Hi, we need a self-driving floor cleaner for our rental fleet: shops, hotels and clinics hire it by the month. It sweeps and vacuums, then scrubs hard floors and takes the water up again, alone and at night, riding the lifts by itself. Units come back scuffed, wet and full of grit, and nobody trains the hirer's staff. So they must be able to clean out or change whatever clogs or wears without a tool, and push a dead machine away by hand. We'd take 2,000 a year. Build cost should stay under €3,500, with tooling spread over three years.

It has to get through 600 mm gaps with everything on it, turn round on the spot in an 850 mm corridor, and stay under 620 mm long and 700 mm high. Empty it may weigh 55 kg, because two people lift it into a van; on top it carries 12 kg of water and dirt. I want 0.7 m/s, four hours on a charge at an average of 220 W, and no more than two and a half hours of charging. Our docks feed 25.6 V packs at 20 A through two sprung fingers, 308 mm apart and 82 mm above the floor.

It should sweep at least 400 mm wide and right up to the skirting, and scrub at least 280 mm. Sites have 1 in 8 ramps and 15 mm door sills. Fully loaded, it must climb both, stay put on the ramp if somebody hits the stop button, and never drive down a stair. It will be certified to IEC 63327. Expect detergent, hair and trolleys running into it.

The designer's answer:

**What the ramp, the sill and the night shift ask**

Loaded, the robot weighs at most 48 + 12 = 60 kg. On a 1 in 8 ramp (7.1 degrees) that pulls back with 60 × 9.81 × 0.124 = 73 N. With 165 mm wheels this is 6 N m, or 3 N m for each of two driven wheels. A 15 mm sill is harder. Even if the castor carried nothing, each wheel would lift 295 N over a lever of 47 mm, which is 14 N m for a moment. All the water in one tank, 96 mm off the middle, adds 30 N on that side and makes it 15.4 N m.

Four hours at 220 W take 880 Wh. Lead-acid at about 35 Wh/kg would weigh 25 kg and bring the robot to some 64 kg, over the limit. A lithium iron phosphate pack of 25.6 V and 40 Ah holds 1,024 Wh in 9 kg.

**Turning in a corridor with rollers in the way**

Two driven wheels and a castor turn the robot about its own axle. A round nose keeps the swing small: 349 mm radius for the body, 381 mm with the side brushes' bristles, so 762 mm across.

Gear motors between the wheels would be cheaper, but the dry rollers need that place. Their belt cases end at x = 127 mm on the left, and the wheel's arm begins at 134 mm. So I take hub motors: 6 N m rated and 15 N m peak, with encoder and a spring-applied 6 N m brake that closes when power fails. A lever on each hub frees it by hand.

With the whole weight on one wheel, the axle bends where its clamping flat begins, just inside the arm, with 590 N × 27 mm = 16 N m. A solid 14 mm axle, 1.5 mm thinner at the flat, sees about 70 MPa; the supplier must confirm it with the bore for the leads.

Each wheel sits on a gravity die-cast A356 arm, 108 mm from pivot to axle, with its spring directly over the axle line. The spring is pressed from 89 to 76.5 mm and pushes the axle down with about 200 N, so the arm lies on a rubber rest until the wheel meets a step; with full tanks the margin is small, and water on one side may use it up, so the spring's preload has to be worked out again. The wheel stands 35 mm outside the arm, so some 295 N twist the pivot with 10 N m. Over bush centres 15 mm apart this gives about 690 N per bush, or 8 MPa, and twice that with the whole weight on one wheel. Bush wear is to be tested.

**A chassis full of holes**

Wheels, arms, roller motors and lifts all rise through the base plate, and their openings nearly part it. A welded tube frame would work, but it needs fixtures and straightening. I use two 4 mm steel plates, 70 mm apart on six hexagon posts. They work as one beam, and the upper one carries the tanks and lift motors. Laser cutting needs no tool, which serves the cost aim.

The battery lies low in front. The dust chamber stands above it, the tanks behind.

**Dry dirt and wet dirt kept apart**

One roller for both jobs would save a lift, but it would carry wet grit into the dust bag. So there are two heads. The dry one has two counter-rotating rollers that throw litter into a drawer, while a blower takes the dust up into a bag. The wet one has a single roller under a drip bar, and a squeegee follows. Side brushes of 200 mm bring dirt in from the edges and reach 31 mm past the doors.

Each roller has a 50 W motor and a 40 to 14 belt. At 1,000 rpm, 0.4 N m takes 42 W. Hoods are aluminium extrusions cut to length, with screw ports in the section. The end plates are glass-filled nylon, moulded with bearing cups.

Three stepper motors with Tr8 × 2 screws lift the heads and squeegee by 25 mm. They give 120 N; the heaviest head needs an estimated 27 N. The 2 mm lead locks itself, so no brake is needed. A head only hangs on its nut and floats upward on sills.

**Water without a big tool**

Two HDPE tanks fill the space between shell, mast and duct. Blow moulding makes a cheaper piece, but its tool has only 6,000 robots to pay for it. Rotational moulding suits that number, allows the odd plan, and gives 3.5 mm walls that survive a rental van. The tanks stay in the robot; a 96 mm opening lets a hand in, and a drain hose hangs at the rear.

**Skin that trolleys hit**

The covers are PC-ABS, 3 mm thick on the large shells, tapered for the mould and split so that a scuffed one is replaced alone. The bumper slides 5 mm onto the base plate, so its posts take no blow, and trips a switch on either side. The lidar looks through the 10 mm slit above it.

**Pushing it when it is dead**

A square tube pulls 238 mm out of an extruded mast and is locked by a pin. I allow 100 N at the grip, more than the 73 N of the ramp. At the guide's mouth the tube sees 100 N × 282 mm = 28 N m, or 44 MPa. The grip then stands only about 780 mm high, so tall people stoop; I accept that for a handle of one stage.

**Wiring, stopping and stairs**

The stop button opens the relays of the wheel and cleaning rails and the wheel driver's enable line, so the brakes close while the computer stays awake. Leads have loops at the arms, lifts, bumper and lid, and the lid's three unplug under it. The wet suction hose takes up the squeegee's travel.

Two tilted drop sensors meet the floor about 185 mm ahead of the castor's contact. From 0.8 m/s that asks for 1.7 m/s², plus the reaction time.

Motors, pump, valve, blowers, battery, sensors, computer and screen are bought.

**Building and servicing**

The base plate is filled first, then come bumper, battery and electronics, the deck with its lifts, heads, wheels, tanks and dust chamber. Both shells, shoulder and lid go on as one hood. Rollers, squeegee and drawer go in near the end, by hand, just as the hirer refits them.

A button head under each side brush would need a key. A flat M3 thumb screw, 12 mm wide, needs none, but it hangs only 20.5 mm above the floor. So, with the robot switched off and its brakes closed, one person pulls it back by the handle while another pushes a 20 mm board, which comes with it, under the castor. That leaves 40 mm for the fingers. A thicker board wouldn't go in with full tanks: the wheel springs then yield by almost 4 mm, and the tail wheels land when the castor is about 26 mm up. Even if the full weight lay midway between castor and axle, this would take 60 × 9.81 × 0.118 / 0.78 = 89 N at the grip, within the 100 N I allow.

The drawer's flap and the dry head's right end lip are bonded, but to pieces that come out by hand. A spare drawer and a spare end cover, with their lips, bearings and stubs on, come with the robot too (like the board, they aren't in the model yet).

**Check against the brief**

- 600 mm gap: met, 502 mm over the bristles.
- Turning in 850 mm: met, 762 mm.
- Length and height: met, under 560 of 620 mm with the drain hose, and 617 of 700 mm.
- Mass: met, 48 of 55 kg. Payload of 12 kg: met by volume, with about 11.5 litres of water as an estimate, and 0.5 kg of dirt in drawer and bag.
- Speed: met, 0.8 against 0.7 m/s.
- Four hours: met at 220 W with a new pack (1,024 / 220 = 4.7 h); below 86% of its capacity it must be changed. With every cleaning motor at full load, 14 A, it would not last.
- Charging: met on paper, 40 Ah / 20 A = 2 h; the taper at the end is to be tested.
- Dock: met, contact plates of 36 × 24 mm centred on the fingers.
- Sweeping: met, 502 against 400 mm and past the doors. Scrubbing: met, 328 against 280 mm, but a strip of about 56 mm beside a wall is swept and not scrubbed.
- Ramp: torque met, 3 N m needed, 6 N m from motor and brake alike. Grip on a wet ramp is to be tested.
- Sill: torque not shown, at worst 15.4 against 15 N m; before release the hub motors need a higher peak. The lowest hard point with heads raised is 20.5 mm up. Grip while the castor climbs is to be tested.
- Pushing a dead robot: hub levers and handle allow it; the drag of heads that were left down, above all on a ramp, is to be tested.
- No tools: met for rollers, side brushes, squeegee and blades, bag, filter, drawer and tanks, and for the dry head's flap and right end lip, which change with drawer and cover; missed for belts, tyres, battery, castor and gauge wheels, and for the left end lip, which is bonded to the drive plate. Before release, a fastening for that lip has to be worked out which a hand can undo some 330 mm in from the right door, and which keeps the lip flat 1 mm beside the rollers (the model doesn't have it). The side brushes' hold against hair and sills, and the reach to their screws, are to be tested. So is whether a hand can draw the dry head's rear lip out of its groove, as the right wheel stands 53 mm beside the groove's end. The buyer must also answer before then: may the rental workshop change belts, tyres, battery and those wheels between hires, and may a side brush take two people and a board? Whether the drip bar's 0.8 mm jets, the strainer and the wet suction hose can be cleared in place is to be tested. Taking the dry rollers out also bends the right side brush aside.
- Stairs, lifts and IEC 63327: to be tested.
- Detergent, hair and trolley blows: to be tested. Detergent can crack stressed PC-ABS, so the buyer must name those in use.
- Cost: not costed; parts, assembly and a 6,000th of the tooling have to be summed against €3,500 before release. Laser-cut plates, extruded hoods and rotationally moulded tanks serve it.

Battery and fuses lie under the hood and remain a workshop job, if the buyer agrees.

design.py (build123d, millimetres) builds the pieces and their assembly, and ends with product, the parts list, where each made piece names the folder of its shop programs. Its other words: bodies: what moves as one, the first standing still; joins: how the copies of a body hold; joints: a tree, each at 0 in the pose drawn; stops: copies that meet at the end of a range; couples: gears, screws, belts and cables; followers: pushed along until they touch; rolls: how it runs on the floor; springs: their two ends; cables: drawn only; order: each copy with the way it comes from, and how far; show: about six seconds of the product at work; along: threaded on before the wire is fixed; yearly: how many are made in a year; spec: the ratings, loads, sizes and flows of such a product; drives: what moves each axis; tools: tool points with their payload; unit: two parts of one bought reducer or screw. Part 1 of 6:

FILE: design.py
"""Self-driving floor cleaner. The front looks toward -y;"right" is +x."""

import functools
import math

from build123d import *


# Shell
NOSE_Y = -52  # centre of the round front
TAIL_X, TAIL_Y = 85, 151  # centres of the rear corners
SHELL_R, SHELL_Z, SHELL_LEAN = 197, 150, 1.8  # half width at that height, and the taper
WALL, THIN = 3, 2.5  # walls of large and small mouldings
FOOT_Z, FLARE_R, FLARE_TOP = 132, 205, 154  # the lip over the lidar slit
ROLL_R, FLANGE_R = 15, 146  # the shell rolls in to a flange under the shoulder
SEAM_Z, SEAM_SLOPE = 474, 11
TOP_Z, TOP_SLOPE = 545, 7
SPLIT_GAP, SPLIT_LEAN = 0.6, 1.5  # seam between front and rear shell
WINDOW_W, WINDOW_H, WINDOW_Z = 62, 70, 410
STRIP_W, STRIP_H, STRIP_Z, STRIP_PITCH = 56, 6, 327, 28
RIM = 6  # of window and lens
FRONT_LUG, SIDE_LUG, REAR_LUG, LUG_T = (209.5, -72), (206, -20), (149, 255), 4
ARCH_R, ARCH_STEP_Z, ARCH_END_Y = 87, 128, 233  # opening for wheel and wet roller drive

# Shoulder, lid and pod
SHOULDER_ROWS = [(0, 0), (0.15, 0.3), (0.4, 0.64), (0.7, 0.87), (1, 1)]  # shares of its rise and of its step inward
SHOULDER_R, SHOULDER_TOP_R, MOUTH_R = 169, 143, 129
SHOULDER_BOSS_R, SHOULDER_PILOT = 154, 11
LID_R, LID_H, LID_EDGE = 142, 10, 6
HINGE_X, HINGE_Y, HINGE_W, HINGE_PITCH, HINGE_AXIS, HINGE_LEAF, HINGE_PIN, HINGE_SPLIT = 82, 148, 50, 30, 6.5, 6, 6, 31
POD_Y, POD_W, POD_D, POD_TOP, POD_LEG, POD_T = -97, 56, 36, 617, 12, 3
PLINTH_Z, PLINTH_W, PLINTH_D, POD_SCREW_X = 568, 96, 56, 38
POD_CAMERA_D, POD_CAMERA_H, POD_CAMERA_PITCH = 38, 39, 26
STOP_AT, STOP_D = (67, -20), 30
SCREEN_Y, SCREEN_W, SCREEN_H, SCREEN_EAR = 66, 165, 104, (91, 40)  # 7 inch touch screen

# Bumper, doors and skirt
BUMPER_R, BUMPER_X, BUMPER_Y = 218, 20, -72  # half width, and the centres of its two arcs
BUMPER_TOP, BUMPER_END_Y, BUMPER_EDGE, BUMPER_FLANGE = 122, -91, 7, 30
HEM_Z, LIP_Z, LIP_TUCK = 66, 46, 10  # lower edge of the covers, and the rubber lip under it
BUMPER_TRAVEL, BUMPER_SWING, KING_POST = 5, 0.8, (0, -253)  # it slides back, and swings about this post
GUIDE_R, GUIDE_ANGLES, GUIDE_D, GUSSET_L = 177, (30, 66), 7, 28
GUIDE_SLOTS = [(7.4, -0.4, 5.6), (8.6, 0.8, 5), (11, 0.5, 4)]  # for king, rest and end posts: width, and the centres of its ends behind the post
LIP_END_Y, LIP_NOTCH_W, LIP_NOTCH_Z = -122, 18, 62  # it leaves room for the debris box, and for the front drop sensors' beams
TONGUE_X, TONGUE_W = 144, 28  # the base plate's stops for the bumper
SONAR_X, SONAR_Z, SONAR_D, LAMP_ANGLE, LAMP_R, LAMP_D = 35, 104, 14, 54, 185, 8
PUSH_X, PUSH_Y, TAB_Z = 60, -259, 82  # bumper springs and switches; height of all tab holes
DOOR_X, DOOR_FRONT, DOOR_REAR, DOOR_TOP, DOOR_KNEE = 220, -84, 202, 180, 133
DOOR_SCREW_Y, DOOR_TAB_X = (-48, 182), 210
SKIRT_X, REAR_Y, SKIRT_CORNER, SKIRT_TOP = 214, 268, 40, 131
SKIRT_SCREW_X, SKIRT_TAB_Y = 120, 260
MAIN_SWITCH_X, REAR_SONAR_X, VENT_X = -55, 99, 15
POCKET_W, POCKET_H, POCKET_DEPTH = 30, 21, 8  # the main switch lies in it, out of the dock's reach
CONTACT_X, CONTACT_W, CONTACT_H, CONTACT_T, CONTACT_PITCH, SLEEVE_D = 154, 36, 24, 2, 18, 7

# Frame
BASE_Z, BASE_T = 100, 4
BASE_TOP = BASE_Z + BASE_T
BASE_X, BASE_FRONT, BUMPER_TAB_Y, TAB_W, TAB_END = 215, -242, -240, 20, 9
DECK_POST, DECK_POST_AF, DECK_POST_THREAD = 70, 17, 16  # the posts tie plate and deck into one beam, across the openings for wheels and motors
DECK_T, DECK_GAP = 4, 1.5  # its front edge stands clear of the battery
DECK_Z = BASE_TOP + DECK_POST
DECK_TOP = DECK_Z + DECK_T
DECK_POSTS = [(108, -25), (-104, -32), *[(s * x, y) for x, y in ((140, 124), (132, 232)) for s in (1, -1)]]  # the first clears the hub motor's lead, the second the dry motors' opening
BATTERY_W, BATTERY_D, BATTERY_H, BATTERY_Y, BATTERY_FLANGE = 230, 152, 148, -121, 3
BATTERY_SCREWS = [(s * 133, y) for y in (-135, -65) for s in (1, -1)]
SHEET, CLINCH_HOLE = 2, 5.4  # for self-clinching nuts M4
BRIDGE_X, BRIDGE_FRONT, BRIDGE_REAR, SHELF_Z = 122, -150, -48, 259
FLOOR_POST = 55
FLOOR_Z = SHELF_Z + FLOOR_POST
FLOOR_TOP = FLOOR_Z + SHEET
FLOOR_POSTS = [(106, -58), (-106, -58), (14, -190)]
BOARD_AT, BOARD_W, BOARD_D, BOARD_T, BOARD_LIFT, BOARD_INSET, BOARD_CORNER = (-53, -130), 118, 132, 1.6, 6, 4.5, 3
BOARD_HOLES = [(a * (BOARD_W / 2 - BOARD_INSET), b * (BOARD_D / 2 - BOARD_INSET)) for a in (1, -1) for b in (1, -1)]
LIGHT_W, LIGHT_H, LIGHT_PITCH, LIGHT_LIFT = 56, 40, 44, 14
CASE_Y, CASE_Z, CASE_W, CASE_H, CASE_T = -99, 187, 96, 104, 32  # computer and wheel driver
CASE_SCREWS = [(y, z) for y in (-36, 36) for z in (-58, 58)]
CAMERA_Y, CAMERA_PITCH = -214, 30
LIDAR_Y, LIDAR_EAR, LIDAR_SCREW_Y = -222, 24, -228
DROP_PITCH, DROP_H, DROP_PLACES = 23, 12, [(188, -58), (201, 214)]  # these look straight down, ahead of and behind each wheel, clear of the bristles
DROP_X, DROP_TILT, DROP_BEND_Y, DROP_LEG, DROP_FOOT = 88, 60, -218, 23, (6, -227)
LEAD_HOLE, DROP_LEAD_Y = 9, -204
CABLE_HOLE, CABLE_HOLES = 12, [(s * x, y) for x, y in ((PUSH_X, -205), (REAR_SONAR_X - 2, 229)) for s in (1, -1)] + [(MAIN_SWITCH_X, 231)]

# Wheels
WHEEL_D, WHEEL_W, WHEEL_X, AXLE_Y, AXLE_D, AXLE_FLAT = 165, 42, 181, 78, 14, 5.5
AXLE_Z, AXLE_BORE, BRAKE_D = WHEEL_D / 2, AXLE_D + 0.02, 70
RELEASE_L, RELEASE_W, RELEASE_TURN, RELEASE_NECK = 30, 6, 45, 18  # the brake's hand release hangs under the door's hem
ARM_X, ARM_LENGTH, ARM_NOSE, ARM_H, ARM_W, ARM_HUB_W, ARM_SEAT = 146, 108, 46, 23, 20, 24, 15
ARM_WEB, ARM_FLANGE = 8, 4.5
AXLE_CAP_L, AXLE_CAP_W, AXLE_CAP_T, AXLE_CAP_PITCH, AXLE_CAP_GAP = 44, 16, 8, 28, 1  # the cap lies in the axle's flat and clamps it, clear of the arm
PIVOT_Y = AXLE_Y - ARM_LENGTH
PIVOT_D, FORK_BORE, BUSH_D, BUSH_L = 10, 10.02, 12, 10
FORK_GAP, FORK_CHEEK, FORK_FOOT, FORK_L, FORK_FLANGE = 26.4, 5, 12.4, 32, 5
FORK_SCREWS = [(-25, 0), (25, -8), (25, 8)]
BUMP_PAD, REST_PAD = 80, -36  # from the pivot; the spring holds the arm on its rest until the wheel meets a step
BUFFER_D, BUFFER_H, BUFFER_PLATE, BUFFER_STUD, BUFFER_POST = 15, 14, 1.5, 10, 60  # the arm's stop hangs under the deck, beside the spring
BUFFERS = [(s * ARM_X, PIVOT_Y + BUMP_PAD) for s in (1, -1)]
SPRING_D, SPRING_WIRE, SPRING_COILS, SPRING_FREE, SPRING_SPIGOT = 20, 3, 10, 89, 13
SPRING_L = DECK_Z - AXLE_Z - ARM_SEAT
CASTOR_Y, CASTOR_D, CASTOR_TRAIL, CASTOR_PLATE = -182, 75, 24, 3
CASTOR_SCREWS = [(x, y) for x in (-26, 26) for y in (-31, 31)]
TAIL_WHEEL_AT, TAIL_WHEEL_Z, TAIL_WHEEL_D, TAIL_TAB_W = (200, 245), 42, 36, 16  # against tipping; they clear a ramp's foot, and land before the raised squeegee

# Brushes
ROLLER_D, ROLLER_Z, ROLLER_CORE, ROLLER_PITCH = 55.6, 28, 36, 57
DRY_Y, DRY_HALF, WET_Y, WET_HALF = 34.5, 107, 194, 167
HOOD_TOP, HOOD_ROOF, HOOD_SIDE, HOOD_HEM, END_T = 65, 5, 32, 10, 3  # the side lies so far from its roller's axis
DRY_FRONT, DRY_GAP, DRY_SLANT, WET_GAP = -117, 14.5, 28, 18  # litter passes under the front walls; the dry hood's rear edge slants, to pass the wheel
SKI_Z, SKI_RISE, SKI_ANGLE, DRY_SKI = 5.5, 14, 30, 61.2  # the end plates ride up on what the bristles don't
COVER_TOP, COVER_RIB = 62.5, 9  # the covers pass under the door's hem
COVER_PULL_AT, COVER_PULL_L, COVER_PULL_H, COVER_PULL_HOLE = (-52, 30.5), 85, 27, 20  # it reaches out to the door, ahead of the wheel
LATCH_L, LATCH_W, LATCH_TOP, LATCH_IN, LATCH_HOLE = 17, 16, 56.7, 11, 2.6  # a ball drops into this tongue of the dry cover; 45 N pull it out
SEAL_T, SEAL_GAP, FLAP_GAP, FLAP_H, FLAP_SLITS = 1, 0.5, 4, 24, 7  # rubber lips close the dry head, and the air comes in under the flap at 10 m/s or more
BEAD_AT, BEAD_D, BEAD_BLADE = (63, 10), 4, 1.2  # the rear lip's groove
DRY_PORTS, WET_PORTS = [(-52.5, 60.5), (0, 61), (56.5, 10.5)], [(26.5, 58), (-2, 60.5), (28, 10.5)]  # they take the drive plates' screws, and the covers' pegs
PORT_D, PORT_THREAD, PEG_L = 3.3, 11.5, 5  # tapped M4
DRIP_AT, DRIP_D, DRIP_WALL, DRIP_PITCH, JET_D, DRIP_SEAT = (-25, 55.5), 6, 1, 40, 0.8, 6
BEARING_D, BEARING_W, SHAFT_D, STUB_IN, STUB_PIN = 22, 7, 8, 24, 9  # bearing 608-2RS
DRIVE_STUB_OUT, IDLE_STUB_OUT, PIN_HOLE, ROLLER_PLAY = 23.5, 7.3, 2.98, 0.25
STUB_D, STUB_TIP, STUB_NOSE, ROLLER_BORE = 11.96, 5, 6, 12.1  # a roller slips onto both stubs, whose noses find its bore
RING_BORE, RING_CORD, RING_AT, RING_GROOVE_D, RING_GROOVE_W = 9.5, 1.5, 14, 9.6, 2  # an O-ring, squeezed by 17%, keeps it on the idle stub until a hand pulls it
NOTCHES, NOTCH_W, NOTCH_DEPTH, NOTCH_FLARE = 6, 3.4, 9, 5  # their flares meet, so that the drive pin finds one at any angle
BELT_PITCH, BELT_TEETH, BIG_TEETH, SMALL_TEETH, BELT_W, BELT_C, BELT_AT = 3, 68, 40, 14, 9, 60.2, 11.5  # HTD 3M
MOTOR_D, MOTOR_L, MOTOR_PILOT, MOTOR_CIRCLE, MOTOR_SHAFT, BELT_TAKE_UP = 42, 75, 22, 36, 5, 2
GUARD_R, GUARD_TOP_R, GUARD_H, GUARD_WALL = 22.5, 12.5, 17, 1.7  # a closed case over each belt
GUARD_POST, GUARD_SEAT = 25, 12  # its screw stands within the belt's loop
BOX_FRONT, BOX_REAR, BOX_Z, BOX_H, BOX_SILL, BOX_WALL = DRY_FRONT + 2.8, -27.5, 17, 44.5, 26, 2
BOX_LEDGE, BOX_NOSE, BOX_LEAD, BOX_PULL, PULL_W, PULL_HOLE = 6, 12, 3, 172, 31, 22
BOX_CATCH_X, BOX_CATCH_Z, BOX_CATCH_RIB = -80, 57, 3
SIDE_BRUSH_AT, SIDE_BRUSH_D, SIDE_MOTOR_Z, CUP_EAR, CUP_TURN = (151, -159), 200, 41, 29, 75  # the bristles reach 31 past the doors
TUFT_D, TUFT_KNEE = 4.8, 58

# Lifts and squeegee
# Each head hangs on its lead nut. Set down, it floats on a spring and follows the floor; the robot parks so, and frees box and rollers.
LIFT, DROOP, RISE = 25, 7, 26  # of a nut, up and down; and of a head against its stop
LIFTS, LIFT_TURNS = [(-8, 40), (-36, 196), (0, 240)], (0, 90, 0)  # dry head, wet head, squeegee
STEPPER_S, STEPPER_L, STEPPER_PITCH, LEAD = 35, 36, 26, 2  # NEMA 14, Tr8 x 2
STEPPER_Z = DECK_Z - STEPPER_L
NUT_S, NUT_T, NUT_L = 17, 3.5, 8.5
NUT_Z = STEPPER_Z - 2 - LIFT - NUT_L
HANGER_S, HANGER_WALL, HANGER_EAR, HANGER_BOSS = 22.2, 2, (15, 4), 8
HEAD_SPRING_D, HEAD_WIRE, HEAD_COILS, HEAD_FREE = 16, 1, 6, 56
HEAD_SPRING_L = NUT_Z - HOOD_TOP
ROD_D, ROD_L, ROD_THREAD, LINEAR_D, LINEAR_L, LINEAR_PITCH = 10, 81, 12, 19, 47, 30  # the brush heads run on balls, so that one ski alone can lift them
LINEAR_Z = HOOD_TOP + RISE
SQUEEGEE_Y, SQUEEGEE_L, SQUEEGEE_W, SQUEEGEE_Z, SQUEEGEE_TOP, SQUEEGEE_ROOF = 249, 346, 26, 11.5, 35, 5
SQUEEGEE_ROLL, ROLL_Z, GUIDE_PLAY, GUIDE_WALL = 1.5, 108, 0.9, 2.5  # its guides are oblong, so that it can lean to either side
DRY_RODS, WET_RODS, SQUEEGEE_RODS = [(38, -6), (20, 70)], [(75, 206), (-68, 206)], [(80, SQUEEGEE_Y), (-80, SQUEEGEE_Y)]
BUSH_ACCESS = 9  # the bushes are tightened through the deck, once the rods have lined them up
HOME_SWITCHES = [(70, -20), (70, 176), (-34, SQUEEGEE_Y - 4)]
BLADE_T, BLADE_H, BLADE_Z, BLADE_STUD_Z, BLADE_STUDS = 2, 30, 0.2, 22, (-150, -50, 50, 150)
BLADE_NOTCHES, BLADE_NOTCH_PITCH, STRIP_WIDTH = 8, 46, 16
WING_X, WING_Y, WING_CORNER, WING_STUD_Y = 190, 186, 13, 196  # the front blade reaches forward past the roller's ends, and gathers its water in turns
CARRIER_L, CARRIER_W, CARRIER_T, CARRIER_STUD, CARRIER_SLOT = 286, 30, 5, (128, -4), 5  # with two knurled nuts slackened, the squeegee pulls out to the rear
CARRIER_TOP = SQUEEGEE_TOP + CARRIER_T
GAUGE_AT, GAUGE_D, PLUG_T, PLUG_Z = (9.5, 15), 25, 6, 4  # the gauge wheels land when the blades are bent by 2.3
RISER_L, RISER_W = 44, 20
CLIP_GROOVE, CLIP_T = 8, 1  # DIN 6799

# Air and water
DUCT_Y, DUCT_D, SPIGOT_D, SPIGOT_L, INLET_Z, ELBOW_R = -22, 35, 30, 64, 436, 22
WIPER_D, WIPER_T, WIPER_GAP = 44, 1.5, 0.25
PIPE_D, PIPE_BORE, HOSE_D, ELBOW_LEG, ELBOW_SOCKET = 20, 17, 24, 28, 16  # every spigot of the wet suction path takes the same hose
SPIGOT_HOLE, OUTLET_HOLE = SPIGOT_D + 0.1, PIPE_D + 0.1  # reamed, with room for the adhesive
DUCT_Z = BASE_TOP + 0.8 * WIPER_T
DUCT_L = round(INLET_Z - ELBOW_R - 1 - DUCT_Z, 1)
CHAMBER_R, CHAMBER_FRONT, CHAMBER_REAR, CHAMBER_STEP, NECK_R, CHAMBER_TOP = 172, -205, -46, 465, 120, 512
CHAMBER_LUG_R, CHAMBER_LUG_ANGLES = 179, (-85, -40, 40, 85)
FLUTE_D, REAR_FLUTES, FRONT_FLUTES = 13, (42, 126), (42,)  # they stiffen the flat walls, and each has a screw at its foot
GASKET_T, GASKET_GAP = 3, 2  # each foam seal is squeezed by a third
BLOWER_AT, BLOWER_EAR, FILTER_D, FILTER_H = (58, -120), 56, 100, 24
TANK_WALL, TANK_GAP, TANK_FRONT, TANK_DROP, TANK_EDGE = 3.5, 6, -38, 8, 8
TANK_FEET, TANK_FOOT_D, TANK_FOOT_H = [(130, -5), (76, 206)], 30, 3.5  # they stand in holes of the deck, so that no fitting takes a blow
FILL_AT, FILL_D, FILL_TOP, FILL_BORE, CAP_RIM, VENT_D = (78, 86), 102, 484, 96, 5, 2
DOME_R, DOME_FRONT, DOME_CORNER = 60, -22, (30, 52)  # the pipes' heads lie in the dome's front, and are screwed to its roof
TRAY_W, TRAY_FRONT, TRAY_REAR, TRAY_H, TRAY_COLLAR = 276, -54, 150, 14, 4.5  # it catches what misses or overflows an opening
SPILL_Y, SPILL_FOOT_Y, SPILL_HOSE_D, SPILL_SPOUT = 125, 147, 12, 14  # and lets it out on the floor, ahead of the wet roller
STRAINER_AT, INLET_AT, SUCTION_AT, LOW_LEVEL_AT, HIGH_LEVEL_AT = (-98, 134), (44, 24), (92, 24), (-70, 60), (120, 160)
BARB_D, SPOUT_L = 5, 16  # every spigot of the clean water path takes the same hose
SUMP_AT, SUMP_D, SUMP_H, DRAIN_Z, DRAIN_TURN = (124, 168), 60, 10, 147, 59
DRAIN_NOTCH_W, DRAIN_NOTCH_Z = 30, 176  # open below, so that the hood lifts off over the drain hose
CUFF_TURN, CUFF_Z, CUFF_OFF, CUFF_D, CUFF_L, CUFF_PITCH = 56, 390, 21, 28, 46, 14  # the hose's end is stowed with its mouth above the water
STANDPIPE_Z, STANDPIPE_L, GROMMET_D = 152, 296, 28
BULKHEAD_D, BULKHEAD_FLANGE, BULKHEAD_NUT, WASHER_FREE, WASHER_SET = 27, 40, (36, 6), 2, 1.7  # M27 x 1.5; its nut squeezes a flat seal by 15%
GROMMET_IN, GROMMET_GRIP, FITTING_FLANGE, LEVEL_REACH = 6, 0.35, 2.5, 18.5  # the waste tank's switch trips at z 416
FLOAT_D, FLOAT_OFFSET, FLOAT_TURN, FLOAT_REST, FLOAT_SEAT = 28, 32, -51, 416, 441  # the ball shuts at a level of 430, which is 21 under the inlet's mouth
CLAMP_T, CLAMP_W, CLAMP_Y, CLAMP_SCREW_Z, CLAMP_SLOT = 3, 80, (136, 149), (454, 470), 6
WET_BLOWER_EAR, EXHAUST_AT = 42, (114, 102)
PUMP_AT, PUMP_PITCH, VALVE_AT, VALVE_PITCH = (-50, 126), 46, (84, 142), 40

# Handle
MAST_Y, MAST_W, MAST_D, MAST_BORE, MAST_L, TUBE_CORNER = 177, 30, 37, 25, 394, 1
MAST_WALL = (MAST_D - MAST_BORE) / 2  # in front and behind, where it is tapped
MAST_TOP = BASE_TOP + MAST_L
HANDLE_W, HANDLE_WALL, HANDLE_Z, HANDLE_L = 20, 1.5, 213, 332
HANDLE_BUSH_L, SLIDER_H, HANDLE_SWITCH_Z = 35, 15, 236
SLIDER_PAD, HANDLE_SWITCH_GAP = 9.35, 2
LOCK_D, LOCK_PIN, LOCK_TRAVEL, LOCK_THREAD, LOCK_AF, LOCK_HEX, LOCK_KNOB, LOCK_KNOB_H = 10, 5, 5, 17, 13, 6, 21, 20  # index plunger M10 x 1
LOCK_Z, LOCK_SPACER, LOCK_HOLE, LOCK_WAY, LOCK_WINDOW = 488, 9, 5.5, 10.2, 18  # its pin locks the handle, up and down; its knob stands behind the shoulder
HANDLE_TRAVEL = MAST_TOP - HANDLE_BUSH_L - (HANDLE_Z - WALL + SLIDER_H)
BRACKET_T, BRACKET_FOOT, BRACKET_LEG = 4, (8, 19), (18, 30)
GRIP_W, GRIP_D, GRIP_H = 96, 26, 14
SCOOP_W, SCOOP_L, SCOOP_DEPTH = 104, 90, 16  # in the shoulder; it leaves 25 for fingers under the stowed grip

LOW = (Align.CENTER, Align.CENTER, Align.MIN)
HIGH = (Align.CENTER, Align.CENTER, Align.MAX)
CUT = Mode.SUBTRACT
SIDES = (1, -1)


def sin(angle):
    return math.sin(math.radians(angle))


def cos(angle):
    return math.cos(math.radians(angle))


def tan(angle):
    return math.tan(math.radians(angle))


def level(z):
    return Plane.XY.offset(z)


def facing(origin, normal, x_dir=(1, 0, 0)):
    return Plane(origin=origin, x_dir=x_dir, z_dir=normal)


SEAM = facing((0, 0, SEAM_Z), (0, sin(SEAM_SLOPE), cos(SEAM_SLOPE)))
TOP = facing((0, 0, TOP_Z), (0, sin(TOP_SLOPE), cos(TOP_SLOPE)))
TANK_TOP = SEAM.offset(-TANK_DROP)
SPLIT = facing((0, NOSE_Y, STRIP_Z), (0, cos(SPLIT_LEAN), sin(SPLIT_LEAN)))


def shell_r(z):
    return SHELL_R - (z - SHELL_Z) * tan(SHELL_LEAN)


def on_nose(r, angle):
    return (r * sin(angle), NOSE_Y - r * cos(angle))


def on_bumper(r, angle):
    return (math.copysign(BUMPER_X, angle) + r * sin(angle), BUMPER_Y - r * cos(angle))


def mirrored(points):
    return [(s * x, y) for x, y in points for s in SIDES]


def pair(x, y=0):
    return mirrored([(x, y)])


def height(plane, y):
    return plane.origin.Z - (y - plane.origin.Y) * plane.z_dir.Y / plane.z_dir.Z


WINDOW_OPENINGS = [(WINDOW_Z, WINDOW_W, WINDOW_H, 3)]
LENS_OPENINGS = [(STRIP_Z + s * STRIP_PITCH / 2, STRIP_W, STRIP_H, 2) for s in SIDES]
FRONT_BOSSES = [on_nose(SHOULDER_BOSS_R, a) for a in (-80, -30, 30, 80)]
REAR_BOSSES = mirrored([(SHOULDER_BOSS_R, -20), (SHOULDER_BOSS_R, 125), (60, TAIL_Y + SHOULDER_BOSS_R - TAIL_X)])
REST_POSTS, END_POSTS = ([on_bumper(GUIDE_R, s * a) for s in SIDES] for a in GUIDE_ANGLES)
BUMPER_GUIDES = [KING_POST, *REST_POSTS, *END_POSTS]
LAMPS = [on_bumper(LAMP_R, s * LAMP_ANGLE) for s in SIDES]
SONAR_ANGLES = [s * a for a in (math.degrees(math.asin((SONAR_X - BUMPER_X) / (BUMPER_R - BUMPER_X))), LAMP_ANGLE) for s in SIDES]
SONARS = [facing((*on_bumper(BUMPER_R - BUMPER_X - 0.5, a), SONAR_Z), (sin(a), -cos(a), 0), (cos(a), sin(a), 0)) for a in SONAR_ANGLES]
CUP_SCREWS = mirrored([(SIDE_BRUSH_AT[0] + s * CUP_EAR * cos(CUP_TURN), SIDE_BRUSH_AT[1] + s * CUP_EAR * sin(CUP_TURN)) for s in SIDES])
CHAMBER_LUGS = [on_nose(CHAMBER_LUG_R, a) for a in CHAMBER_LUG_ANGLES]
FLUTES = mirrored([(x, CHAMBER_REAR - 1.5) for x in REAR_FLUTES] + [(x, CHAMBER_FRONT + 3) for x in FRONT_FLUTES])
CHAMBER_SCREWS = CHAMBER_LUGS + FLUTES
LID_HINGE_HOLES, DECK_HINGE_HOLES = (mirrored([(HINGE_X + a * HINGE_PITCH / 2, HINGE_Y + b * HINGE_PITCH / 2) for a in SIDES]) for b in (-1, 1))
SCREEN_SCREWS = mirrored([(SCREEN_EAR[0], SCREEN_Y + s * SCREEN_EAR[1]) for s in SIDES])
ARM_SCREWS = mirrored([(ARM_X + x, PIVOT_Y + y) for x, y in FORK_SCREWS])
MAST_FRONT, MAST_REAR = MAST_Y - MAST_D / 2, MAST_Y + MAST_D / 2
BRACKET_SCREWS = pair(BRACKET_FOOT[0], MAST_REAR + BRACKET_FOOT[1])
PUMP_SCREWS = [(x, y + s * pitch / 2) for (x, y), pitch in ((PUMP_AT, PUMP_PITCH), (VALVE_AT, VALVE_PITCH)) for s in SIDES]
BLOWER_SCREWS = [(BLOWER_AT[0], BLOWER_AT[1] + s * BLOWER_EAR) for s in SIDES]
WET_BLOWER_SCREWS = [(SUCTION_AT[0], SUCTION_AT[1] + s * WET_BLOWER_EAR) for s in SIDES]
STEPPER_HOLES = [(a * STEPPER_PITCH / 2, b * STEPPER_PITCH / 2) for a in SIDES for b in SIDES]
STEPPER_SCREWS = [(x + a, y + b) for x, y in LIFTS for a, b in STEPPER_HOLES]
HANGERS = [Location((*at, HOOD_TOP), turn) for at, turn in zip(LIFTS, LIFT_TURNS)]
HANGER_SCREWS = [[tuple((place * Pos(*ear)).position)[:2] for ear in pair(*HANGER_EAR)] for place in HANGERS]
BUSH_SCREWS = [(x, y + s * LINEAR_PITCH / 2) for x, y in DRY_RODS + WET_RODS for s in SIDES] + [(x + s * LINEAR_PITCH / 2, y) for x, y in SQUEEGEE_RODS for s in SIDES]
DROP_FEET = [(s * DROP_X + x, y) for s in SIDES for x, y in pair(*DROP_FOOT)]
DRY_AXES = [DRY_Y - ROLLER_PITCH / 2, DRY_Y + ROLLER_PITCH / 2]
LUG_X = CONTACT_X + CONTACT_PITCH / 2
DRAIN = facing((*SUMP_AT, DRAIN_Z), (cos(DRAIN_TURN), sin(DRAIN_TURN), 0), (-sin(DRAIN_TURN), cos(DRAIN_TURN), 0))
CUFF_SEAT = facing((TAIL_X + (shell_r(CUFF_Z) - TAIL_X) * cos(CUFF_TURN), TAIL_Y + (shell_r(CUFF_Z) - TAIL_X) * sin(CUFF_TURN), CUFF_Z),
                   (cos(CUFF_TURN), sin(CUFF_TURN), tan(SHELL_LEAN)), (-sin(CUFF_TURN), cos(CUFF_TURN), 0))
CUFF_SCREWS = [(0, s * CUFF_PITCH / 2) for s in SIDES]


# Outlines and bodies that several pieces are cut from


def outline(r, nose_x=0, nose_y=NOSE_Y, tail_x=TAIL_X, tail_y=TAIL_Y):
    """The plan at half width r: round in front, rounded at the rear corners."""
    nose, tail = r - nose_x, r - tail_x
    with BuildSketch() as plan:
        with BuildLine():
            RadiusArc((-r, nose_y), (-nose_x, nose_y - nose), -nose)
            if nose_x:
                Line((-nose_x, nose_y - nose), (nose_x, nose_y - nose))
            RadiusArc((nose_x, nose_y - nose), (r, nose_y), -nose)
            Line((r, nose_y), (r, tail_y))
            RadiusArc((r, tail_y), (tail_x, tail_y + tail), -tail)
            Line((tail_x, tail_y + tail), (-tail_x, tail_y + tail))
            RadiusArc((-tail_x, tail_y + tail), (-r, tail_y), -tail)
            Line((-r, tail_y), (-r, nose_y))
        make_face()
    return plan.sketch


def top_edges(part, plane):
    return max(part.faces().filter_by(GeomType.PLANE), key=lambda f: f.normal_at().dot(plane.z_dir) * 1000 + plane.to_local_coords(f.center()).Z).edges()


def tapered(plane, width, depth, radius, length, angle):
    """A rounded block that narrows by angle from the plane on."""
    less = 2 * abs(length) * tan(angle)
    with BuildPart() as block:
        with BuildSketch(plane):
            RectangleRounded(width, depth, radius)
        with BuildSketch(plane.offset(length)):
            RectangleRounded(width - less, depth - less, max(radius - less / 2, 0.3))
        loft(ruled=True)
    return block.part


def bent(points, t, inner=None):
    """The section of a sheet t thick along a middle line; the inner radius is t, if none is given."""
    inner = inner or t
    corners = [Vector(p) for p in points]
    ways = [(b - a).normalized() for a, b in zip(corners, corners[1:])]
    left = [Vector(-w.Y, w.X) for w in ways]
    mitres = [left[0], *((a + b) / (1 + a.dot(b)) for a, b in zip(left, left[1:])), left[-1]]
    with BuildSketch() as section:
        Polygon(*[p - m * t / 2 for p, m in zip(corners, mitres)], *[p + m * t / 2 for p, m in zip(corners, mitres)][::-1], align=None)
        for k in range(1, len(corners) - 1):
            turn = math.copysign(1, ways[k - 1].cross(ways[k]).Z)
            for side, radius in ((turn, inner), (-turn, inner + t)):
                fillet(section.vertices().sort_by_distance(corners[k] + mitres[k] * side * t / 2)[0], radius)
    return section.sketch


def turned(*points):
    """A solid of revolution about z through (radius, z) points."""
    with BuildPart() as body:
        with BuildSketch(Plane.XZ):
            Polygon(*points, align=None)
        revolve(axis=Axis.Z)
    return body.part


def circles(holes):
    """Discs from a table of diameter: places."""
    return [Pos(*at) * Face(Wire.make_circle(d / 2)) for d, places in holes.items() for at in places]


@functools.cache
def tube(outside, inside, length):
    with BuildPart() as body:
        with BuildSketch():
            Circle(outside / 2)
            Circle(inside / 2, mode=CUT)
        extrude(amount=length)
    return body.part


@functools.cache
def tub(inset, foot=BASE_TOP):
    """The body of the shell, less inset all round."""
    with BuildPart() as body:
        loft([level(z) * outline(shell_r(z) - inset) for z in (TOP_Z, foot)], ruled=True)
        split(bisect_by=SEAM.offset(-inset), keep=Keep.BOTTOM)
        fillet(top_edges(body, SEAM), ROLL_R - inset)
    return body.part


@functools.cache
def bell(inset, foot=FOOT_Z):
    """The round front of the shell with its flared lip, less inset all round."""
    lip, knee = (FLARE_R - inset, FOOT_Z + 3 - inset / 3), (shell_r(FLARE_TOP) - inset, FLARE_TOP)
    with BuildPart() as body:
        with BuildSketch(facing((0, NOSE_Y, 0), (1, 0, 0), (0, 1, 0))):
            with BuildLine():
                Polyline(knee, (shell_r(TOP_Z) - inset, TOP_Z), (0, TOP_Z), (0, foot), (lip[0] + (lip[1] - foot) * tan(SHELL_LEAN), foot), lip)
                TangentArc(knee, lip, tangent=(sin(SHELL_LEAN), -cos(SHELL_LEAN)))
            make_face()
        revolve(axis=Axis((0, NOSE_Y, 0), (0, 0, 1)))
        split(bisect_by=SEAM.offset(-inset), keep=Keep.BOTTOM)
        fillet(top_edges(body, SEAM), ROLL_R - inset)
    return body.part


def flange_mouth():
    with BuildPart() as mouth:
        extrude(SEAM.offset(-2 * WALL) * outline(FLANGE_R), amount=4 * WALL, dir=(0, 0, 1))
    return mouth.part


def front_opening(z, width, high, radius):
    """What a window or light strip takes out of the front shell; it widens outward."""
    return tapered(facing((0, NOSE_Y - shell_r(z) - 6, z), (0, 1, 0)), width + 0.8, high + 0.8, radius + 0.4, 16, 3)


def front_openings():
    return [front_opening(*opening) for opening in WINDOW_OPENINGS + LENS_OPENINGS]


def wheel_arch():
    with BuildPart() as arch:
        with BuildSketch(Plane.YZ):
            with Locations((AXLE_Y, AXLE_Z + 4)):
                Circle(ARCH_R)
            Polygon((AXLE_Y, 60), (ARCH_END_Y + 4, 60), (ARCH_END_Y, ARCH_STEP_Z), (AXLE_Y, ARCH_STEP_Z), align=None)
        extrude(amount=300, both=True)
    return arch.part


def drain_notch():
    r, top = DRAIN_NOTCH_W / 2, DRAIN_NOTCH_Z - DRAIN_Z
    low = ARCH_STEP_Z - 2 - DRAIN_Z
    with BuildPart() as notch:
        with BuildSketch(DRAIN.offset(SUMP_D)):
            with BuildLine():
                Polyline((r, top), (r + (top - low) * tan(1), low), (-r - (top - low) * tan(1), low), (-r, top))
                ThreePointArc((-r, top), (0, top + r), (r, top))
            make_face()
        extrude(amount=DRAIN_NOTCH_W)
    return notch.part


def flange_holes(points):
    """Holes along z for screws that stand square to the flange."""
    with BuildPart() as holes:
        with Locations(*[SEAM.from_local_coords((x, y, -WALL / 2)) for x, y in points]):
            Cylinder(2.2, 3 * WALL)
    return holes.part


def lug(at, z, angle, reach):
    """A screw lug that points outward at angle from +x, and reaches back into a wall."""
    with BuildPart() as ear:
        with BuildSketch(level(z)):
            with Locations(Location((*at, 0), angle)):
                Circle(5.5)
                Rectangle(reach, 11, align=(Align.MAX, Align.CENTER))
                Circle(2.65, mode=CUT)
        extrude(amount=LUG_T)
    return ear.part


# Covers


def make_front_shell():
    with BuildPart() as shell:
        add(bell(0))
        for s in SIDES:
            add(lug((s * FRONT_LUG[0], FRONT_LUG[1]), FOOT_Z, 90 - 90 * s, 10))
        add(bell(WALL, BASE_Z), mode=CUT)
        split(bisect_by=SPLIT.offset(-SPLIT_GAP / 2), keep=Keep.BOTTOM)
        add([flange_mouth(), *flange_holes(FRONT_BOSSES).solids(), *front_openings()], mode=CUT)
    return shell.part


def rear_shell_moulding():
    with BuildPart() as shell:
        add(tub(0))
        for s in SIDES:
            add(lug((s * SIDE_LUG[0], SIDE_LUG[1]), BASE_TOP, 90 - 90 * s, 10))
            add(lug((s * REAR_LUG[0], REAR_LUG[1]), BASE_TOP, 90 - 32 * s, 10))
        add(tub(WALL, HEM_Z), mode=CUT)
        split(bisect_by=SPLIT.offset(SPLIT_GAP / 2), keep=Keep.TOP)
        add([flange_mouth(), wheel_arch(), *flange_holes(REAR_BOSSES).solids()], mode=CUT)
        add(drain_notch(), mode=CUT)
    return shell.part


def make_rear_shell():
    with BuildPart() as shell:
        add(rear_shell_moulding())
        with Locations(CUFF_SEAT):
            with Locations(*CUFF_SCREWS):
                Cylinder(1.7, 3 * WALL, mode=CUT)  # for the drain hose's clip
    return shell.part


def pane_bosses(openings, less, inset):
    with BuildPart() as bosses:
        add([tapered(facing((0, NOSE_Y - shell_r(z) + 9, z), (0, -1, 0)), w - less, h - less, r - less / 3, 12, 1) for z, w, h, r in openings])
        add(bell(inset), mode=Mode.INTERSECT)
    return bosses.part


def pane_hollows(openings):
    return pane_bosses(openings, 3.6, 2)


def pane(z, width, high, openings):
    """A curved insert: it fills the openings, and its rim lies behind the shell."""
    with BuildPart() as insert:
        add(front_opening(z, width + 2 * RIM, high + 2 * RIM, RIM))
        add(bell(WALL + 0.1), mode=Mode.INTERSECT)
        add(pane_bosses(openings, 0.45, 0.2))
        add([bell(WALL + 1.9), *pane_hollows(openings).solids()], mode=CUT)
    return insert.part


def make_window():
    return pane(WINDOW_Z, WINDOW_W, WINDOW_H, WINDOW_OPENINGS)


def make_light_lens():
    return pane(STRIP_Z, STRIP_W, STRIP_PITCH + STRIP_H, LENS_OPENINGS)


@functools.cache
def cap(inset, foot=-LID_H):
    """The body of the lid and of the deck behind it, on the plane of the top."""
    with BuildPart() as body:
        loft([level(z) * outline(LID_R - inset - (z + LID_H) * tan(8)) for z in (foot, -inset)], ruled=True)
        fillet(top_edges(body, Plane.XY), LID_EDGE - inset)
    return body.part


TOP_ON_SEAM = SEAM.location.inverse() * TOP.location


def rear_deck(inset, foot):
    with BuildPart() as deck:
        add(cap(inset, foot))
        split(bisect_by=facing((0, HINGE_Y + 2 + inset, 0), (0, cos(8), -sin(8))), keep=Keep.TOP)
    return TOP_ON_SEAM * deck.part


def grip_scoop(inset):
    """More by inset all round; it is open to the rear, and drains there."""
    floor = facing((0, HINGE_Y + SCOOP_L / 2, -SCOOP_DEPTH - inset), (0, 0, 1))
    with BuildPart() as scoop:
        add(tapered(floor, SCOOP_W + 2 * inset, SCOOP_L + 2 * inset, 2.5 + inset, 2 * SCOOP_DEPTH, -8))
        fillet(scoop.edges().group_by(Axis.Z)[0], 1.5 + inset)
    return TOP_ON_SEAM * scoop.part


@functools.cache
def collar(inset):
    """The body of the concave shoulder, less inset all round, on the plane of the seam."""
    end, rows = (TOP_ON_SEAM * Pos(0, 0, -LID_H - inset)).position, []
    for rise, step in SHOULDER_ROWS:
        place = Pos(0, end.Y * step, end.Z * rise - (1 - rise) * inset / 6) * Rot((SEAM_SLOPE - TOP_SLOPE) * rise, 0, 0)
        rows.append(place * outline(SHOULDER_R - (SHOULDER_R - SHOULDER_TOP_R) * step - inset * (1.25 - 0.25 * step), nose_x=0.5))
    with BuildPart() as body:
        loft(rows)
        add(rear_deck(inset, -LID_H - inset - 1))
        add(grip_scoop(inset), mode=CUT)
    return body.part


def shoulder_openings():
    with BuildSketch() as mouth:
        add(outline(MOUTH_R))
        split(bisect_by=Plane.XZ.offset(6 - HINGE_Y), keep=Keep.TOP)
        fillet(mouth.vertices().group_by(Axis.Y)[-1], 10)
    with BuildPart() as openings:
        extrude(TOP_ON_SEAM * Pos(0, 0, -LID_H - 2 * WALL) * mouth.sketch, amount=3 * WALL, dir=(0, 0, 1))
        with Locations(SEAM.to_local_coords(Vector(0, MAST_Y, height(TOP.offset(-SCOOP_DEPTH), MAST_Y) - WALL / 2))):
            Box(HANDLE_W + 2, HANDLE_W + 3, 3 * WALL)
        with Locations(*[(TOP_ON_SEAM * Pos(x, y, -WALL / 2)).position for x, y in DECK_HINGE_HOLES]):
            Cylinder(2.8, 2 * WALL)
    return openings.part.solids()


def shoulder_pilots():
    """Each boss is cored up to the wall."""
    with BuildPart() as pilots:
        for at in FRONT_BOSSES + REAR_BOSSES:
            depth = max(SHOULDER_PILOT, *(int(point.Z) for point, normal in collar(WALL).find_intersection_points(Axis((*at, 0), (0, 0, 1)))))
            with Locations(at):
                Cone(1.45, 1.45 - depth * tan(0.6), depth, align=LOW)
    return pilots.part.solids()


def shoulder_moulding():
    with BuildPart() as bosses:
        with Locations(*FRONT_BOSSES, *REAR_BOSSES):
            Cone(3.5, 4.1, 60, align=LOW)
        add(collar(WALL / 2), mode=Mode.INTERSECT)
    with BuildPart() as shoulder:
        add(collar(0))
        add(collar(WALL), mode=CUT)
        add(bosses.part)
        add([*shoulder_pilots(), *shoulder_openings()], mode=CUT)
    return shoulder.part


LOCK_WINDOW_L = 12
LOCK_MOUTH = Plane(SEAM.location.inverse() * facing((0, MAST_REAR + LOCK_SPACER + LOCK_HEX + 2, LOCK_Z), (0, 1, 0)).location)


def make_shoulder():
    with BuildPart() as shoulder:
        add(shoulder_moulding())
        with Locations(LOCK_MOUTH):
            Cylinder(LOCK_WINDOW / 2, LOCK_WINDOW_L, align=HIGH, mode=CUT)  # for the handle's lock
    return shoulder.part


def on_lid(x, y, z):
    """A level place in the lid's own frame."""
    return TOP.location.inverse() * Pos(x, y, z)


def plinth(inset):
    with BuildPart() as body:
        add(tapered(Plane(on_lid(0, POD_Y, PLINTH_Z - inset)), PLINTH_W - 2 * inset, PLINTH_D - 2 * inset, 16 - inset, -20, -20))
        fillet(top_edges(body, Plane(on_lid(0, 0, 0))), 4 - inset)
        split(bisect_by=level(-inset - 1), keep=Keep.TOP)
    return body.part


@functools.cache
def lid_body(inset):
    with BuildPart() as body:
        add(cap(inset, -LID_H - inset))
        split(bisect_by=facing((0, HINGE_Y - 1 - inset, 0), (0, cos(1), sin(1))), keep=Keep.BOTTOM)
        add(plinth(inset))
    return body.part


def lid_openings():
    pod_holes = [(x, 3.8) for x in (-POD_SCREW_X, -POD_CAMERA_PITCH / 2, POD_CAMERA_PITCH / 2, POD_SCREW_X)] + [(0, 12)]
    with BuildPart() as openings:
        with Locations((0, SCREEN_Y, -WALL / 2)):
            Box(SCREEN_W + 1, SCREEN_H + 1, 2 * WALL)
        fillet(openings.edges().filter_by(Axis.Z), 3.5)
        with Locations((*STOP_AT, -WALL / 2)):
            Cylinder(11.15, 2 * WALL)  # 22 mm panel hole, IEC 60947-5
        with Locations(*[(x, y, -WALL / 2) for x, y in LID_HINGE_HOLES]):
            Cylinder(2.75, 2 * WALL)
        for x, d in pod_holes:
            with Locations(on_lid(x, POD_Y, PLINTH_Z - WALL / 2).position):
                Cylinder(d / 2, 2 * WALL)
    return openings.part.solids()


def make_lid():
    with BuildPart() as lid:
        add(lid_body(0))
        add(lid_body(WALL), mode=CUT)
        with Locations(*[(x, y, -WALL - 7) for x, y in SCREEN_SCREWS]):
            Cone(3.3, 3.5, 8, align=LOW)
            Cone(1.42, 1.33, 7.6, align=LOW, mode=CUT)
        for x, y, wide, deep in [(s * 106, 30, 1.8, 180) for s in SIDES] + [(0, -56, 212, 1.8)]:  # ribs
            add(tapered(facing((x, y, -WALL + 0.5), (0, 0, 1)), wide, deep, 0.6, -6, 1))
        add(lid_openings(), mode=CUT)
    return lid.part


def make_pod_frame():
    x, top, foot = (POD_W - POD_T) / 2, POD_TOP - PLINTH_Z - POD_T / 2, POD_SCREW_X + 5
    with BuildPart() as frame:
        with BuildSketch(Plane.XZ):
            add(bent([(-foot, POD_T / 2), (-x, POD_T / 2), (-x, top), (x, top), (x, POD_T / 2), (foot, POD_T / 2)], POD_T))
        extrude(amount=POD_LEG / 2, both=True)
        with BuildSketch(level(top - POD_T / 2)):
            RectangleRounded(POD_W - 6 * POD_T, POD_D, 6)
        extrude(amount=POD_T)
        with Locations(*[(s * POD_SCREW_X, 0, POD_T) for s in SIDES]):
            Hole(1.5, POD_T)  # M3
    return frame.part


def bumper_plan(z, inset):
    return level(z) * outline(BUMPER_R - inset - (z - HEM_Z) * tan(1), BUMPER_X, BUMPER_Y)


BUMPER_END = facing((0, BUMPER_END_Y, HEM_Z), (0, cos(1.5), sin(1.5)))


@functools.cache
def bumper_body(inset, foot=HEM_Z):
    with BuildPart() as body:
        loft([bumper_plan(foot, inset), bumper_plan(BUMPER_TOP - inset, inset)], ruled=True)
        fillet(top_edges(body, Plane.XY), BUMPER_EDGE - inset)
    return body.part


def sonar_holes():
    with BuildPart() as holes:
        with Locations(*SONARS):
            Cylinder(SONAR_D / 2, 3 * THIN)
    return holes.part.solids()


def bumper_openings():
    with BuildPart() as openings:
        with BuildSketch(level(BUMPER_TOP - THIN - 0.5)):
            add(outline(BUMPER_R - BUMPER_FLANGE, BUMPER_X, BUMPER_Y))
            with Locations((0, LIDAR_Y)):
                RectangleRounded(48, 50, 8)
            with Locations(*LAMPS):
                Circle(LAMP_D / 2)
        extrude(amount=2 * THIN)
    return openings.part.solids()


def bumper_moulding():
    under = BUMPER_TOP - THIN
    with BuildPart() as ribs:  # the springs and switch plungers bear on their edges
        for x in [s * PUSH_X + dx for s in SIDES for dx in (-5, 0, 5)]:
            loft([facing((x, PUSH_Y - 6, z), (0, 0, 1)) * Face.make_rect(t, 12 + (z - TAB_Z) * 2 * tan(0.6)) for z, t in ((TAB_Z - 8, 1.3), (under + 1, 2.2))], ruled=True)
        add(bumper_body(THIN / 2), mode=Mode.INTERSECT)
    with BuildPart() as bumper:
        add(bumper_body(0))
        add(bumper_body(THIN, LIP_Z), mode=CUT)
        split(bisect_by=BUMPER_END, keep=Keep.BOTTOM)
        add(ribs.part)
        for (x, y), s in zip(END_POSTS, SIDES):  # gussets, which carry the ends across their wide slots
            add(tapered(Plane(Location((x, y, under + 1), s * GUIDE_ANGLES[1])), GUSSET_L, 2.2, 0.8, BASE_TOP - under - 1, 1))
        with Locations(*BUMPER_GUIDES):  # posts that move in slots of the base plate
            add(turned((0, BASE_Z - 0.3), (GUIDE_D / 2 - 0.08, BASE_Z - 0.3), (GUIDE_D / 2, BASE_TOP), (4.7, BASE_TOP), (4.9, under + 1), (0, under + 1)))
            add(turned((0, BASE_Z - 0.3), (1.45, BASE_Z - 0.3), (1.25, under), (0, under)), mode=CUT)
        add(bumper_openings(), mode=CUT)
    return bumper.part


def make_bumper():
    with BuildPart() as bumper:
        add(bumper_moulding())
        add(sonar_holes(), mode=CUT)
    return bumper.part


def lip_body(inset):
    rows = [(LIP_Z - inset / 2, LIP_TUCK + THIN), (HEM_Z, THIN), (HEM_Z + 7 + inset / 2, THIN)]
    with BuildPart() as body:
        loft([level(z) * outline(BUMPER_R - more - inset - max(z - HEM_Z, 0) * tan(1) - 0.05, BUMPER_X, BUMPER_Y) for z, more in rows], ruled=True)
    return body.part


def lip_notches():
    return [tapered(facing((s * DROP_X, BUMPER_TAB_Y, LIP_Z - 1), (0, 0, 1)), LIP_NOTCH_W + 2, 50, 2, LIP_NOTCH_Z - LIP_Z + 1, 3) for s in SIDES]


def make_bumper_lip():
    with BuildPart() as lip:
        add(lip_body(0))
        add([lip_body(2), *lip_notches()], mode=CUT)
        split(bisect_by=BUMPER_END.offset(LIP_END_Y - BUMPER_END_Y), keep=Keep.BOTTOM)
    return lip.part


DOOR_FACES = [((DOOR_X, 0, 0), (1, 0, 0)), ((DOOR_X, 0, DOOR_KNEE), (cos(20), 0, sin(20))), ((200, 0, DOOR_TOP), (0.1, 0, 1)),
              ((200, DOOR_FRONT, 0), (0.06, -1, 0)), ((200, DOOR_FRONT, 160), (0.1, -0.18, 1)), ((200, DOOR_REAR, 134), (0.1, 0.5, 1)), ((200, DOOR_REAR, 0), (0.06, 1, 0))]

DOOR_HEM = facing((DOOR_X, 0, HEM_Z), (-sin(2), 0, cos(2)), (0, 1, 0))


def well(place, inset, depth):
    """A screw well that stands on place and is open outward."""
    with BuildPart() as cup:
        with Locations(place * Pos(0, 0, inset)):
            Cone(7.5 - inset, 8.1 - inset, depth, align=LOW)
    return cup.part


@functools.cache
def door_body(inset):
    with BuildPart() as body:
        with Locations((150, -120, 40)):
            Box(100, 360, 160, align=Align.MIN)
        for origin, normal in DOOR_FACES:
            split(bisect_by=Plane(origin=origin, z_dir=normal).offset(-inset), keep=Keep.BOTTOM)
        fillet([e for e in body.edges() if e.center().X > 151 and e.center().Z > 41], 6 - inset)
    return body.part


def door_clearance():
    """The room that the shells and the base plate take out of a door."""
    with BuildPart() as room:
        add(tub(-0.8, 30))
        with BuildSketch(Plane.XZ.offset(-DOOR_FRONT + 10)):
            Polygon((140, 30), (DOOR_TAB_X, 30), (DOOR_TAB_X, FOOT_Z + 6), (190, FLARE_TOP + 10), (140, FLARE_TOP + 14), align=None)
        extrude(amount=-30)
        with BuildSketch(Plane.XZ.offset(-DOOR_REAR - 10)):
            Polygon((140, 30), (DOOR_TAB_X, 30), (DOOR_TAB_X, ARCH_STEP_Z - 4), (140, ARCH_STEP_Z + 2), align=None)
        extrude(amount=18)
    return room.part


DOOR_SCREWS = [facing((DOOR_TAB_X, y, TAB_Z), (1, 0, 0), (0, 1, 0)).location for y in DOOR_SCREW_Y]


@functools.cache
def make_right_door():
    with BuildPart() as door:
        add(door_body(0))
        add(door_body(THIN), mode=CUT)
        split(bisect_by=DOOR_HEM, keep=Keep.TOP)
        add(door_clearance(), mode=CUT)
        for place in DOOR_SCREWS:
            add(well(place, 0, DOOR_X - DOOR_TAB_X - 1))
            add(well(place, THIN, 12), mode=CUT)
            with Locations(place):
                Cylinder(2.5, 3 * THIN, mode=CUT)
    return door.part


def make_left_door():
    with BuildPart() as door:
        add(mirror(make_right_door(), Plane.YZ, mode=Mode.PRIVATE))
    return door.part


SKIRT_FRONT = Plane.XZ.offset(-DOOR_REAR - 1)
SKIRT_LEDGE = facing((0, DOOR_REAR, SKIRT_TOP), (0, sin(3), cos(3)))
SKIRT_HEM = facing((0, DOOR_REAR, HEM_Z), (0, -sin(1), cos(1)))
SKIRT_SCREWS = [facing((s * SKIRT_SCREW_X, SKIRT_TAB_Y, TAB_Z), (0, 1, 0)).location for s in SIDES]
REAR_FACE = facing((0, REAR_Y, TAB_Z), (0, 1, 0))
CONTACT_STUDS = [s * x for x in (LUG_X - CONTACT_PITCH, LUG_X) for s in SIDES]


def skirt_plan(inset):
    """Its sides close in by a degree toward the rear."""
    half = [(SKIRT_X - inset - (y - DOOR_REAR) * tan(1), y) for y in (DOOR_SCREW_Y[1], REAR_Y - inset)]
    with BuildSketch() as plan:
        Polygon(*half, *[(-x, y) for x, y in half[::-1]], align=None)
        fillet(plan.vertices().group_by(Axis.Y)[-1], SKIRT_CORNER - inset)
    return plan.sketch


@functools.cache
def skirt_body(inset):
    with BuildPart() as body:
        extrude(level(40) * skirt_plan(inset), amount=140)
        split(bisect_by=SKIRT_LEDGE.offset(-inset), keep=Keep.BOTTOM)
        fillet([e for e in top_edges(body, SKIRT_LEDGE) if e.center().Y > DOOR_REAR], 3.2 - inset)
    return body.part


SWITCH_SEAT = REAR_FACE.offset(-POCKET_DEPTH).location * Pos(MAIN_SWITCH_X, 0)


def switch_pocket(inset, depth):
    """Its inside, less inset all round; it widens outward."""
    return tapered(Plane(SWITCH_SEAT).offset(inset), POCKET_W - 2 * inset, POCKET_H - 2 * inset, 3 - inset, depth, -1)


def skirt_openings():
    with BuildPart() as openings:
        with Locations(SWITCH_SEAT):
            Box(19.2, 12.9, 2 * THIN + 1)  # rocker switch
        with BuildSketch(REAR_FACE):
            add(circles({SLEEVE_D + 0.4: [(x, 0) for x in CONTACT_STUDS], SONAR_D: pair(REAR_SONAR_X)}))
            with Locations(*[(s * VENT_X, z) for s in SIDES for z in (-8, -1, 6)]):  # air outlets
                SlotOverall(26, 3.5)
        extrude(amount=THIN + 0.5, both=True)
    return openings.part.solids()


def make_rear_skirt():
    with BuildPart() as skirt:
        add(skirt_body(0))
        add(skirt_body(THIN), mode=CUT)
        split(bisect_by=SKIRT_HEM, keep=Keep.TOP)
        split(bisect_by=SKIRT_FRONT, keep=Keep.BOTTOM)
        add(tub(-0.8), mode=CUT)
        for place in SKIRT_SCREWS:
            add(well(place, 0, REAR_Y - SKIRT_TAB_Y - 1))
            add(well(place, THIN, 12), mode=CUT)
            with Locations(place):
                Cylinder(2.5, 3 * THIN, mode=CUT)
        add(switch_pocket(-THIN, POCKET_DEPTH + 1))
        add(switch_pocket(0, POCKET_DEPTH + 1), mode=CUT)
        add(skirt_openings(), mode=CUT)
    return skirt.part


@functools.cache
def make_charging_contact():
    with BuildPart() as contact:
        with BuildSketch():
            RectangleRounded(CONTACT_W, CONTACT_H, 4)
            with GridLocations(CONTACT_PITCH, 0, 2, 1):
                Circle(2, mode=CUT)  # clinch studs M4
        extrude(amount=CONTACT_T)
    return contact.part


# Frame. Threads are drawn at their major diameter.


def base_tabs():
    """For each tab that is bent down: its outer face, looking outward; its hole and the hole's height; its width."""
    return ([(facing((s * PUSH_X, BUMPER_TAB_Y, 0), (0, -1, 0)), 8, TAB_Z, TAB_W) for s in SIDES]
            + [(facing((s * DOOR_TAB_X, y, 0), (s, 0, 0), (0, s, 0)), 4, TAB_Z, TAB_W) for s in SIDES for y in DOOR_SCREW_Y]
            + [(facing((s * SKIRT_SCREW_X, SKIRT_TAB_Y, 0), (0, 1, 0), (-1, 0, 0)), 4, TAB_Z, TAB_W) for s in SIDES]
            + [(facing((s * TAIL_WHEEL_AT[0], TAIL_WHEEL_AT[1], 0), (s, 0, 0), (0, s, 0)), 6.2, TAIL_WHEEL_Z, TAIL_TAB_W) for s in SIDES])


def base_holes():
    """Diameter: places."""
    return {
        3: mirrored([(LIDAR_EAR, LIDAR_SCREW_Y), *[(x, y + s * DROP_PITCH / 2) for x, y in DROP_PLACES for s in SIDES]]) + DROP_FEET,
        4: [*mirrored([FRONT_LUG, SIDE_LUG, REAR_LUG]), *CUP_SCREWS, *BUSH_SCREWS, *BRACKET_SCREWS, *PUMP_SCREWS, *WET_BLOWER_SCREWS, *BATTERY_SCREWS, *ARM_SCREWS],
        6: [(x, CASTOR_Y + y) for x, y in CASTOR_SCREWS],  # clinch studs
        6.6: DECK_POSTS,
        8: HOME_SWITCHES,
        LEAD_HOLE: mirrored([*DROP_PLACES, (DROP_X, DROP_LEAD_Y)]),  # these three sizes let cables through
        CABLE_HOLE: CABLE_HOLES,
        16: mirrored([SIDE_BRUSH_AT]),
        LINEAR_D + 0.4: DRY_RODS + WET_RODS,
        LINEAR_D - 1: SQUEEGEE_RODS,
        HOSE_D + 3: [EXHAUST_AT],
        SPILL_HOSE_D + 1: [(0, SPILL_FOOT_Y)],
        DUCT_D - 2: [(0, DUCT_Y)],
    }


@functools.cache
def base_tab(root, d, z, width):
    """Its outer face lies on z = 0, and y is up."""
    with BuildPart() as tab:
        with BuildSketch(Plane.ZY):
            add(bent([(-root - 1, BASE_Z + BASE_T / 2), (-BASE_T / 2, BASE_Z + BASE_T / 2), (-BASE_T / 2, z - TAB_END)], BASE_T))
        extrude(amount=width / 2, both=True)
        with Locations((0, z)):
            Hole(d / 2, BASE_T + 1)
    return tab.part


def base_openings():
    """Places, width and depth of the openings for what rises through the plate."""
    return [(pair(WHEEL_X + 0.5, AXLE_Y - 1), WHEEL_W + 5, WHEEL_D + 7),
            (pair(ARM_X + 3, AXLE_Y - 19), 46, 90),  # spring, arm, its stop and the hub motor's lead
            ([(MOTOR_L / 2 - DRY_HALF - 2, DRY_Y)], MOTOR_L + 12, ROLLER_PITCH + MOTOR_D + 9),
            ([(MOTOR_L / 2 - WET_HALF - 2, WET_Y)], MOTOR_L + 12, MOTOR_D + 9),
            ([(-DRY_HALF - 4, DRY_Y)], 38, ROLLER_PITCH + 40),  # belt cases
            ([(-WET_HALF - 4, WET_Y)], 38, 40),
            ([(WET_HALF + 12, WET_Y + DRIP_AT[0] - 3)], 30, 28),  # drip hose
            ([(INLET_AT[0], SQUEEGEE_Y - 22)], HOSE_D + 6, 64),  # suction hose
            ([(0, REAR_Y - 1)], 18, 16),  # the rear shell's gate
            (pair(LUG_X, REAR_Y - 4), 13, 22)]  # charging leads
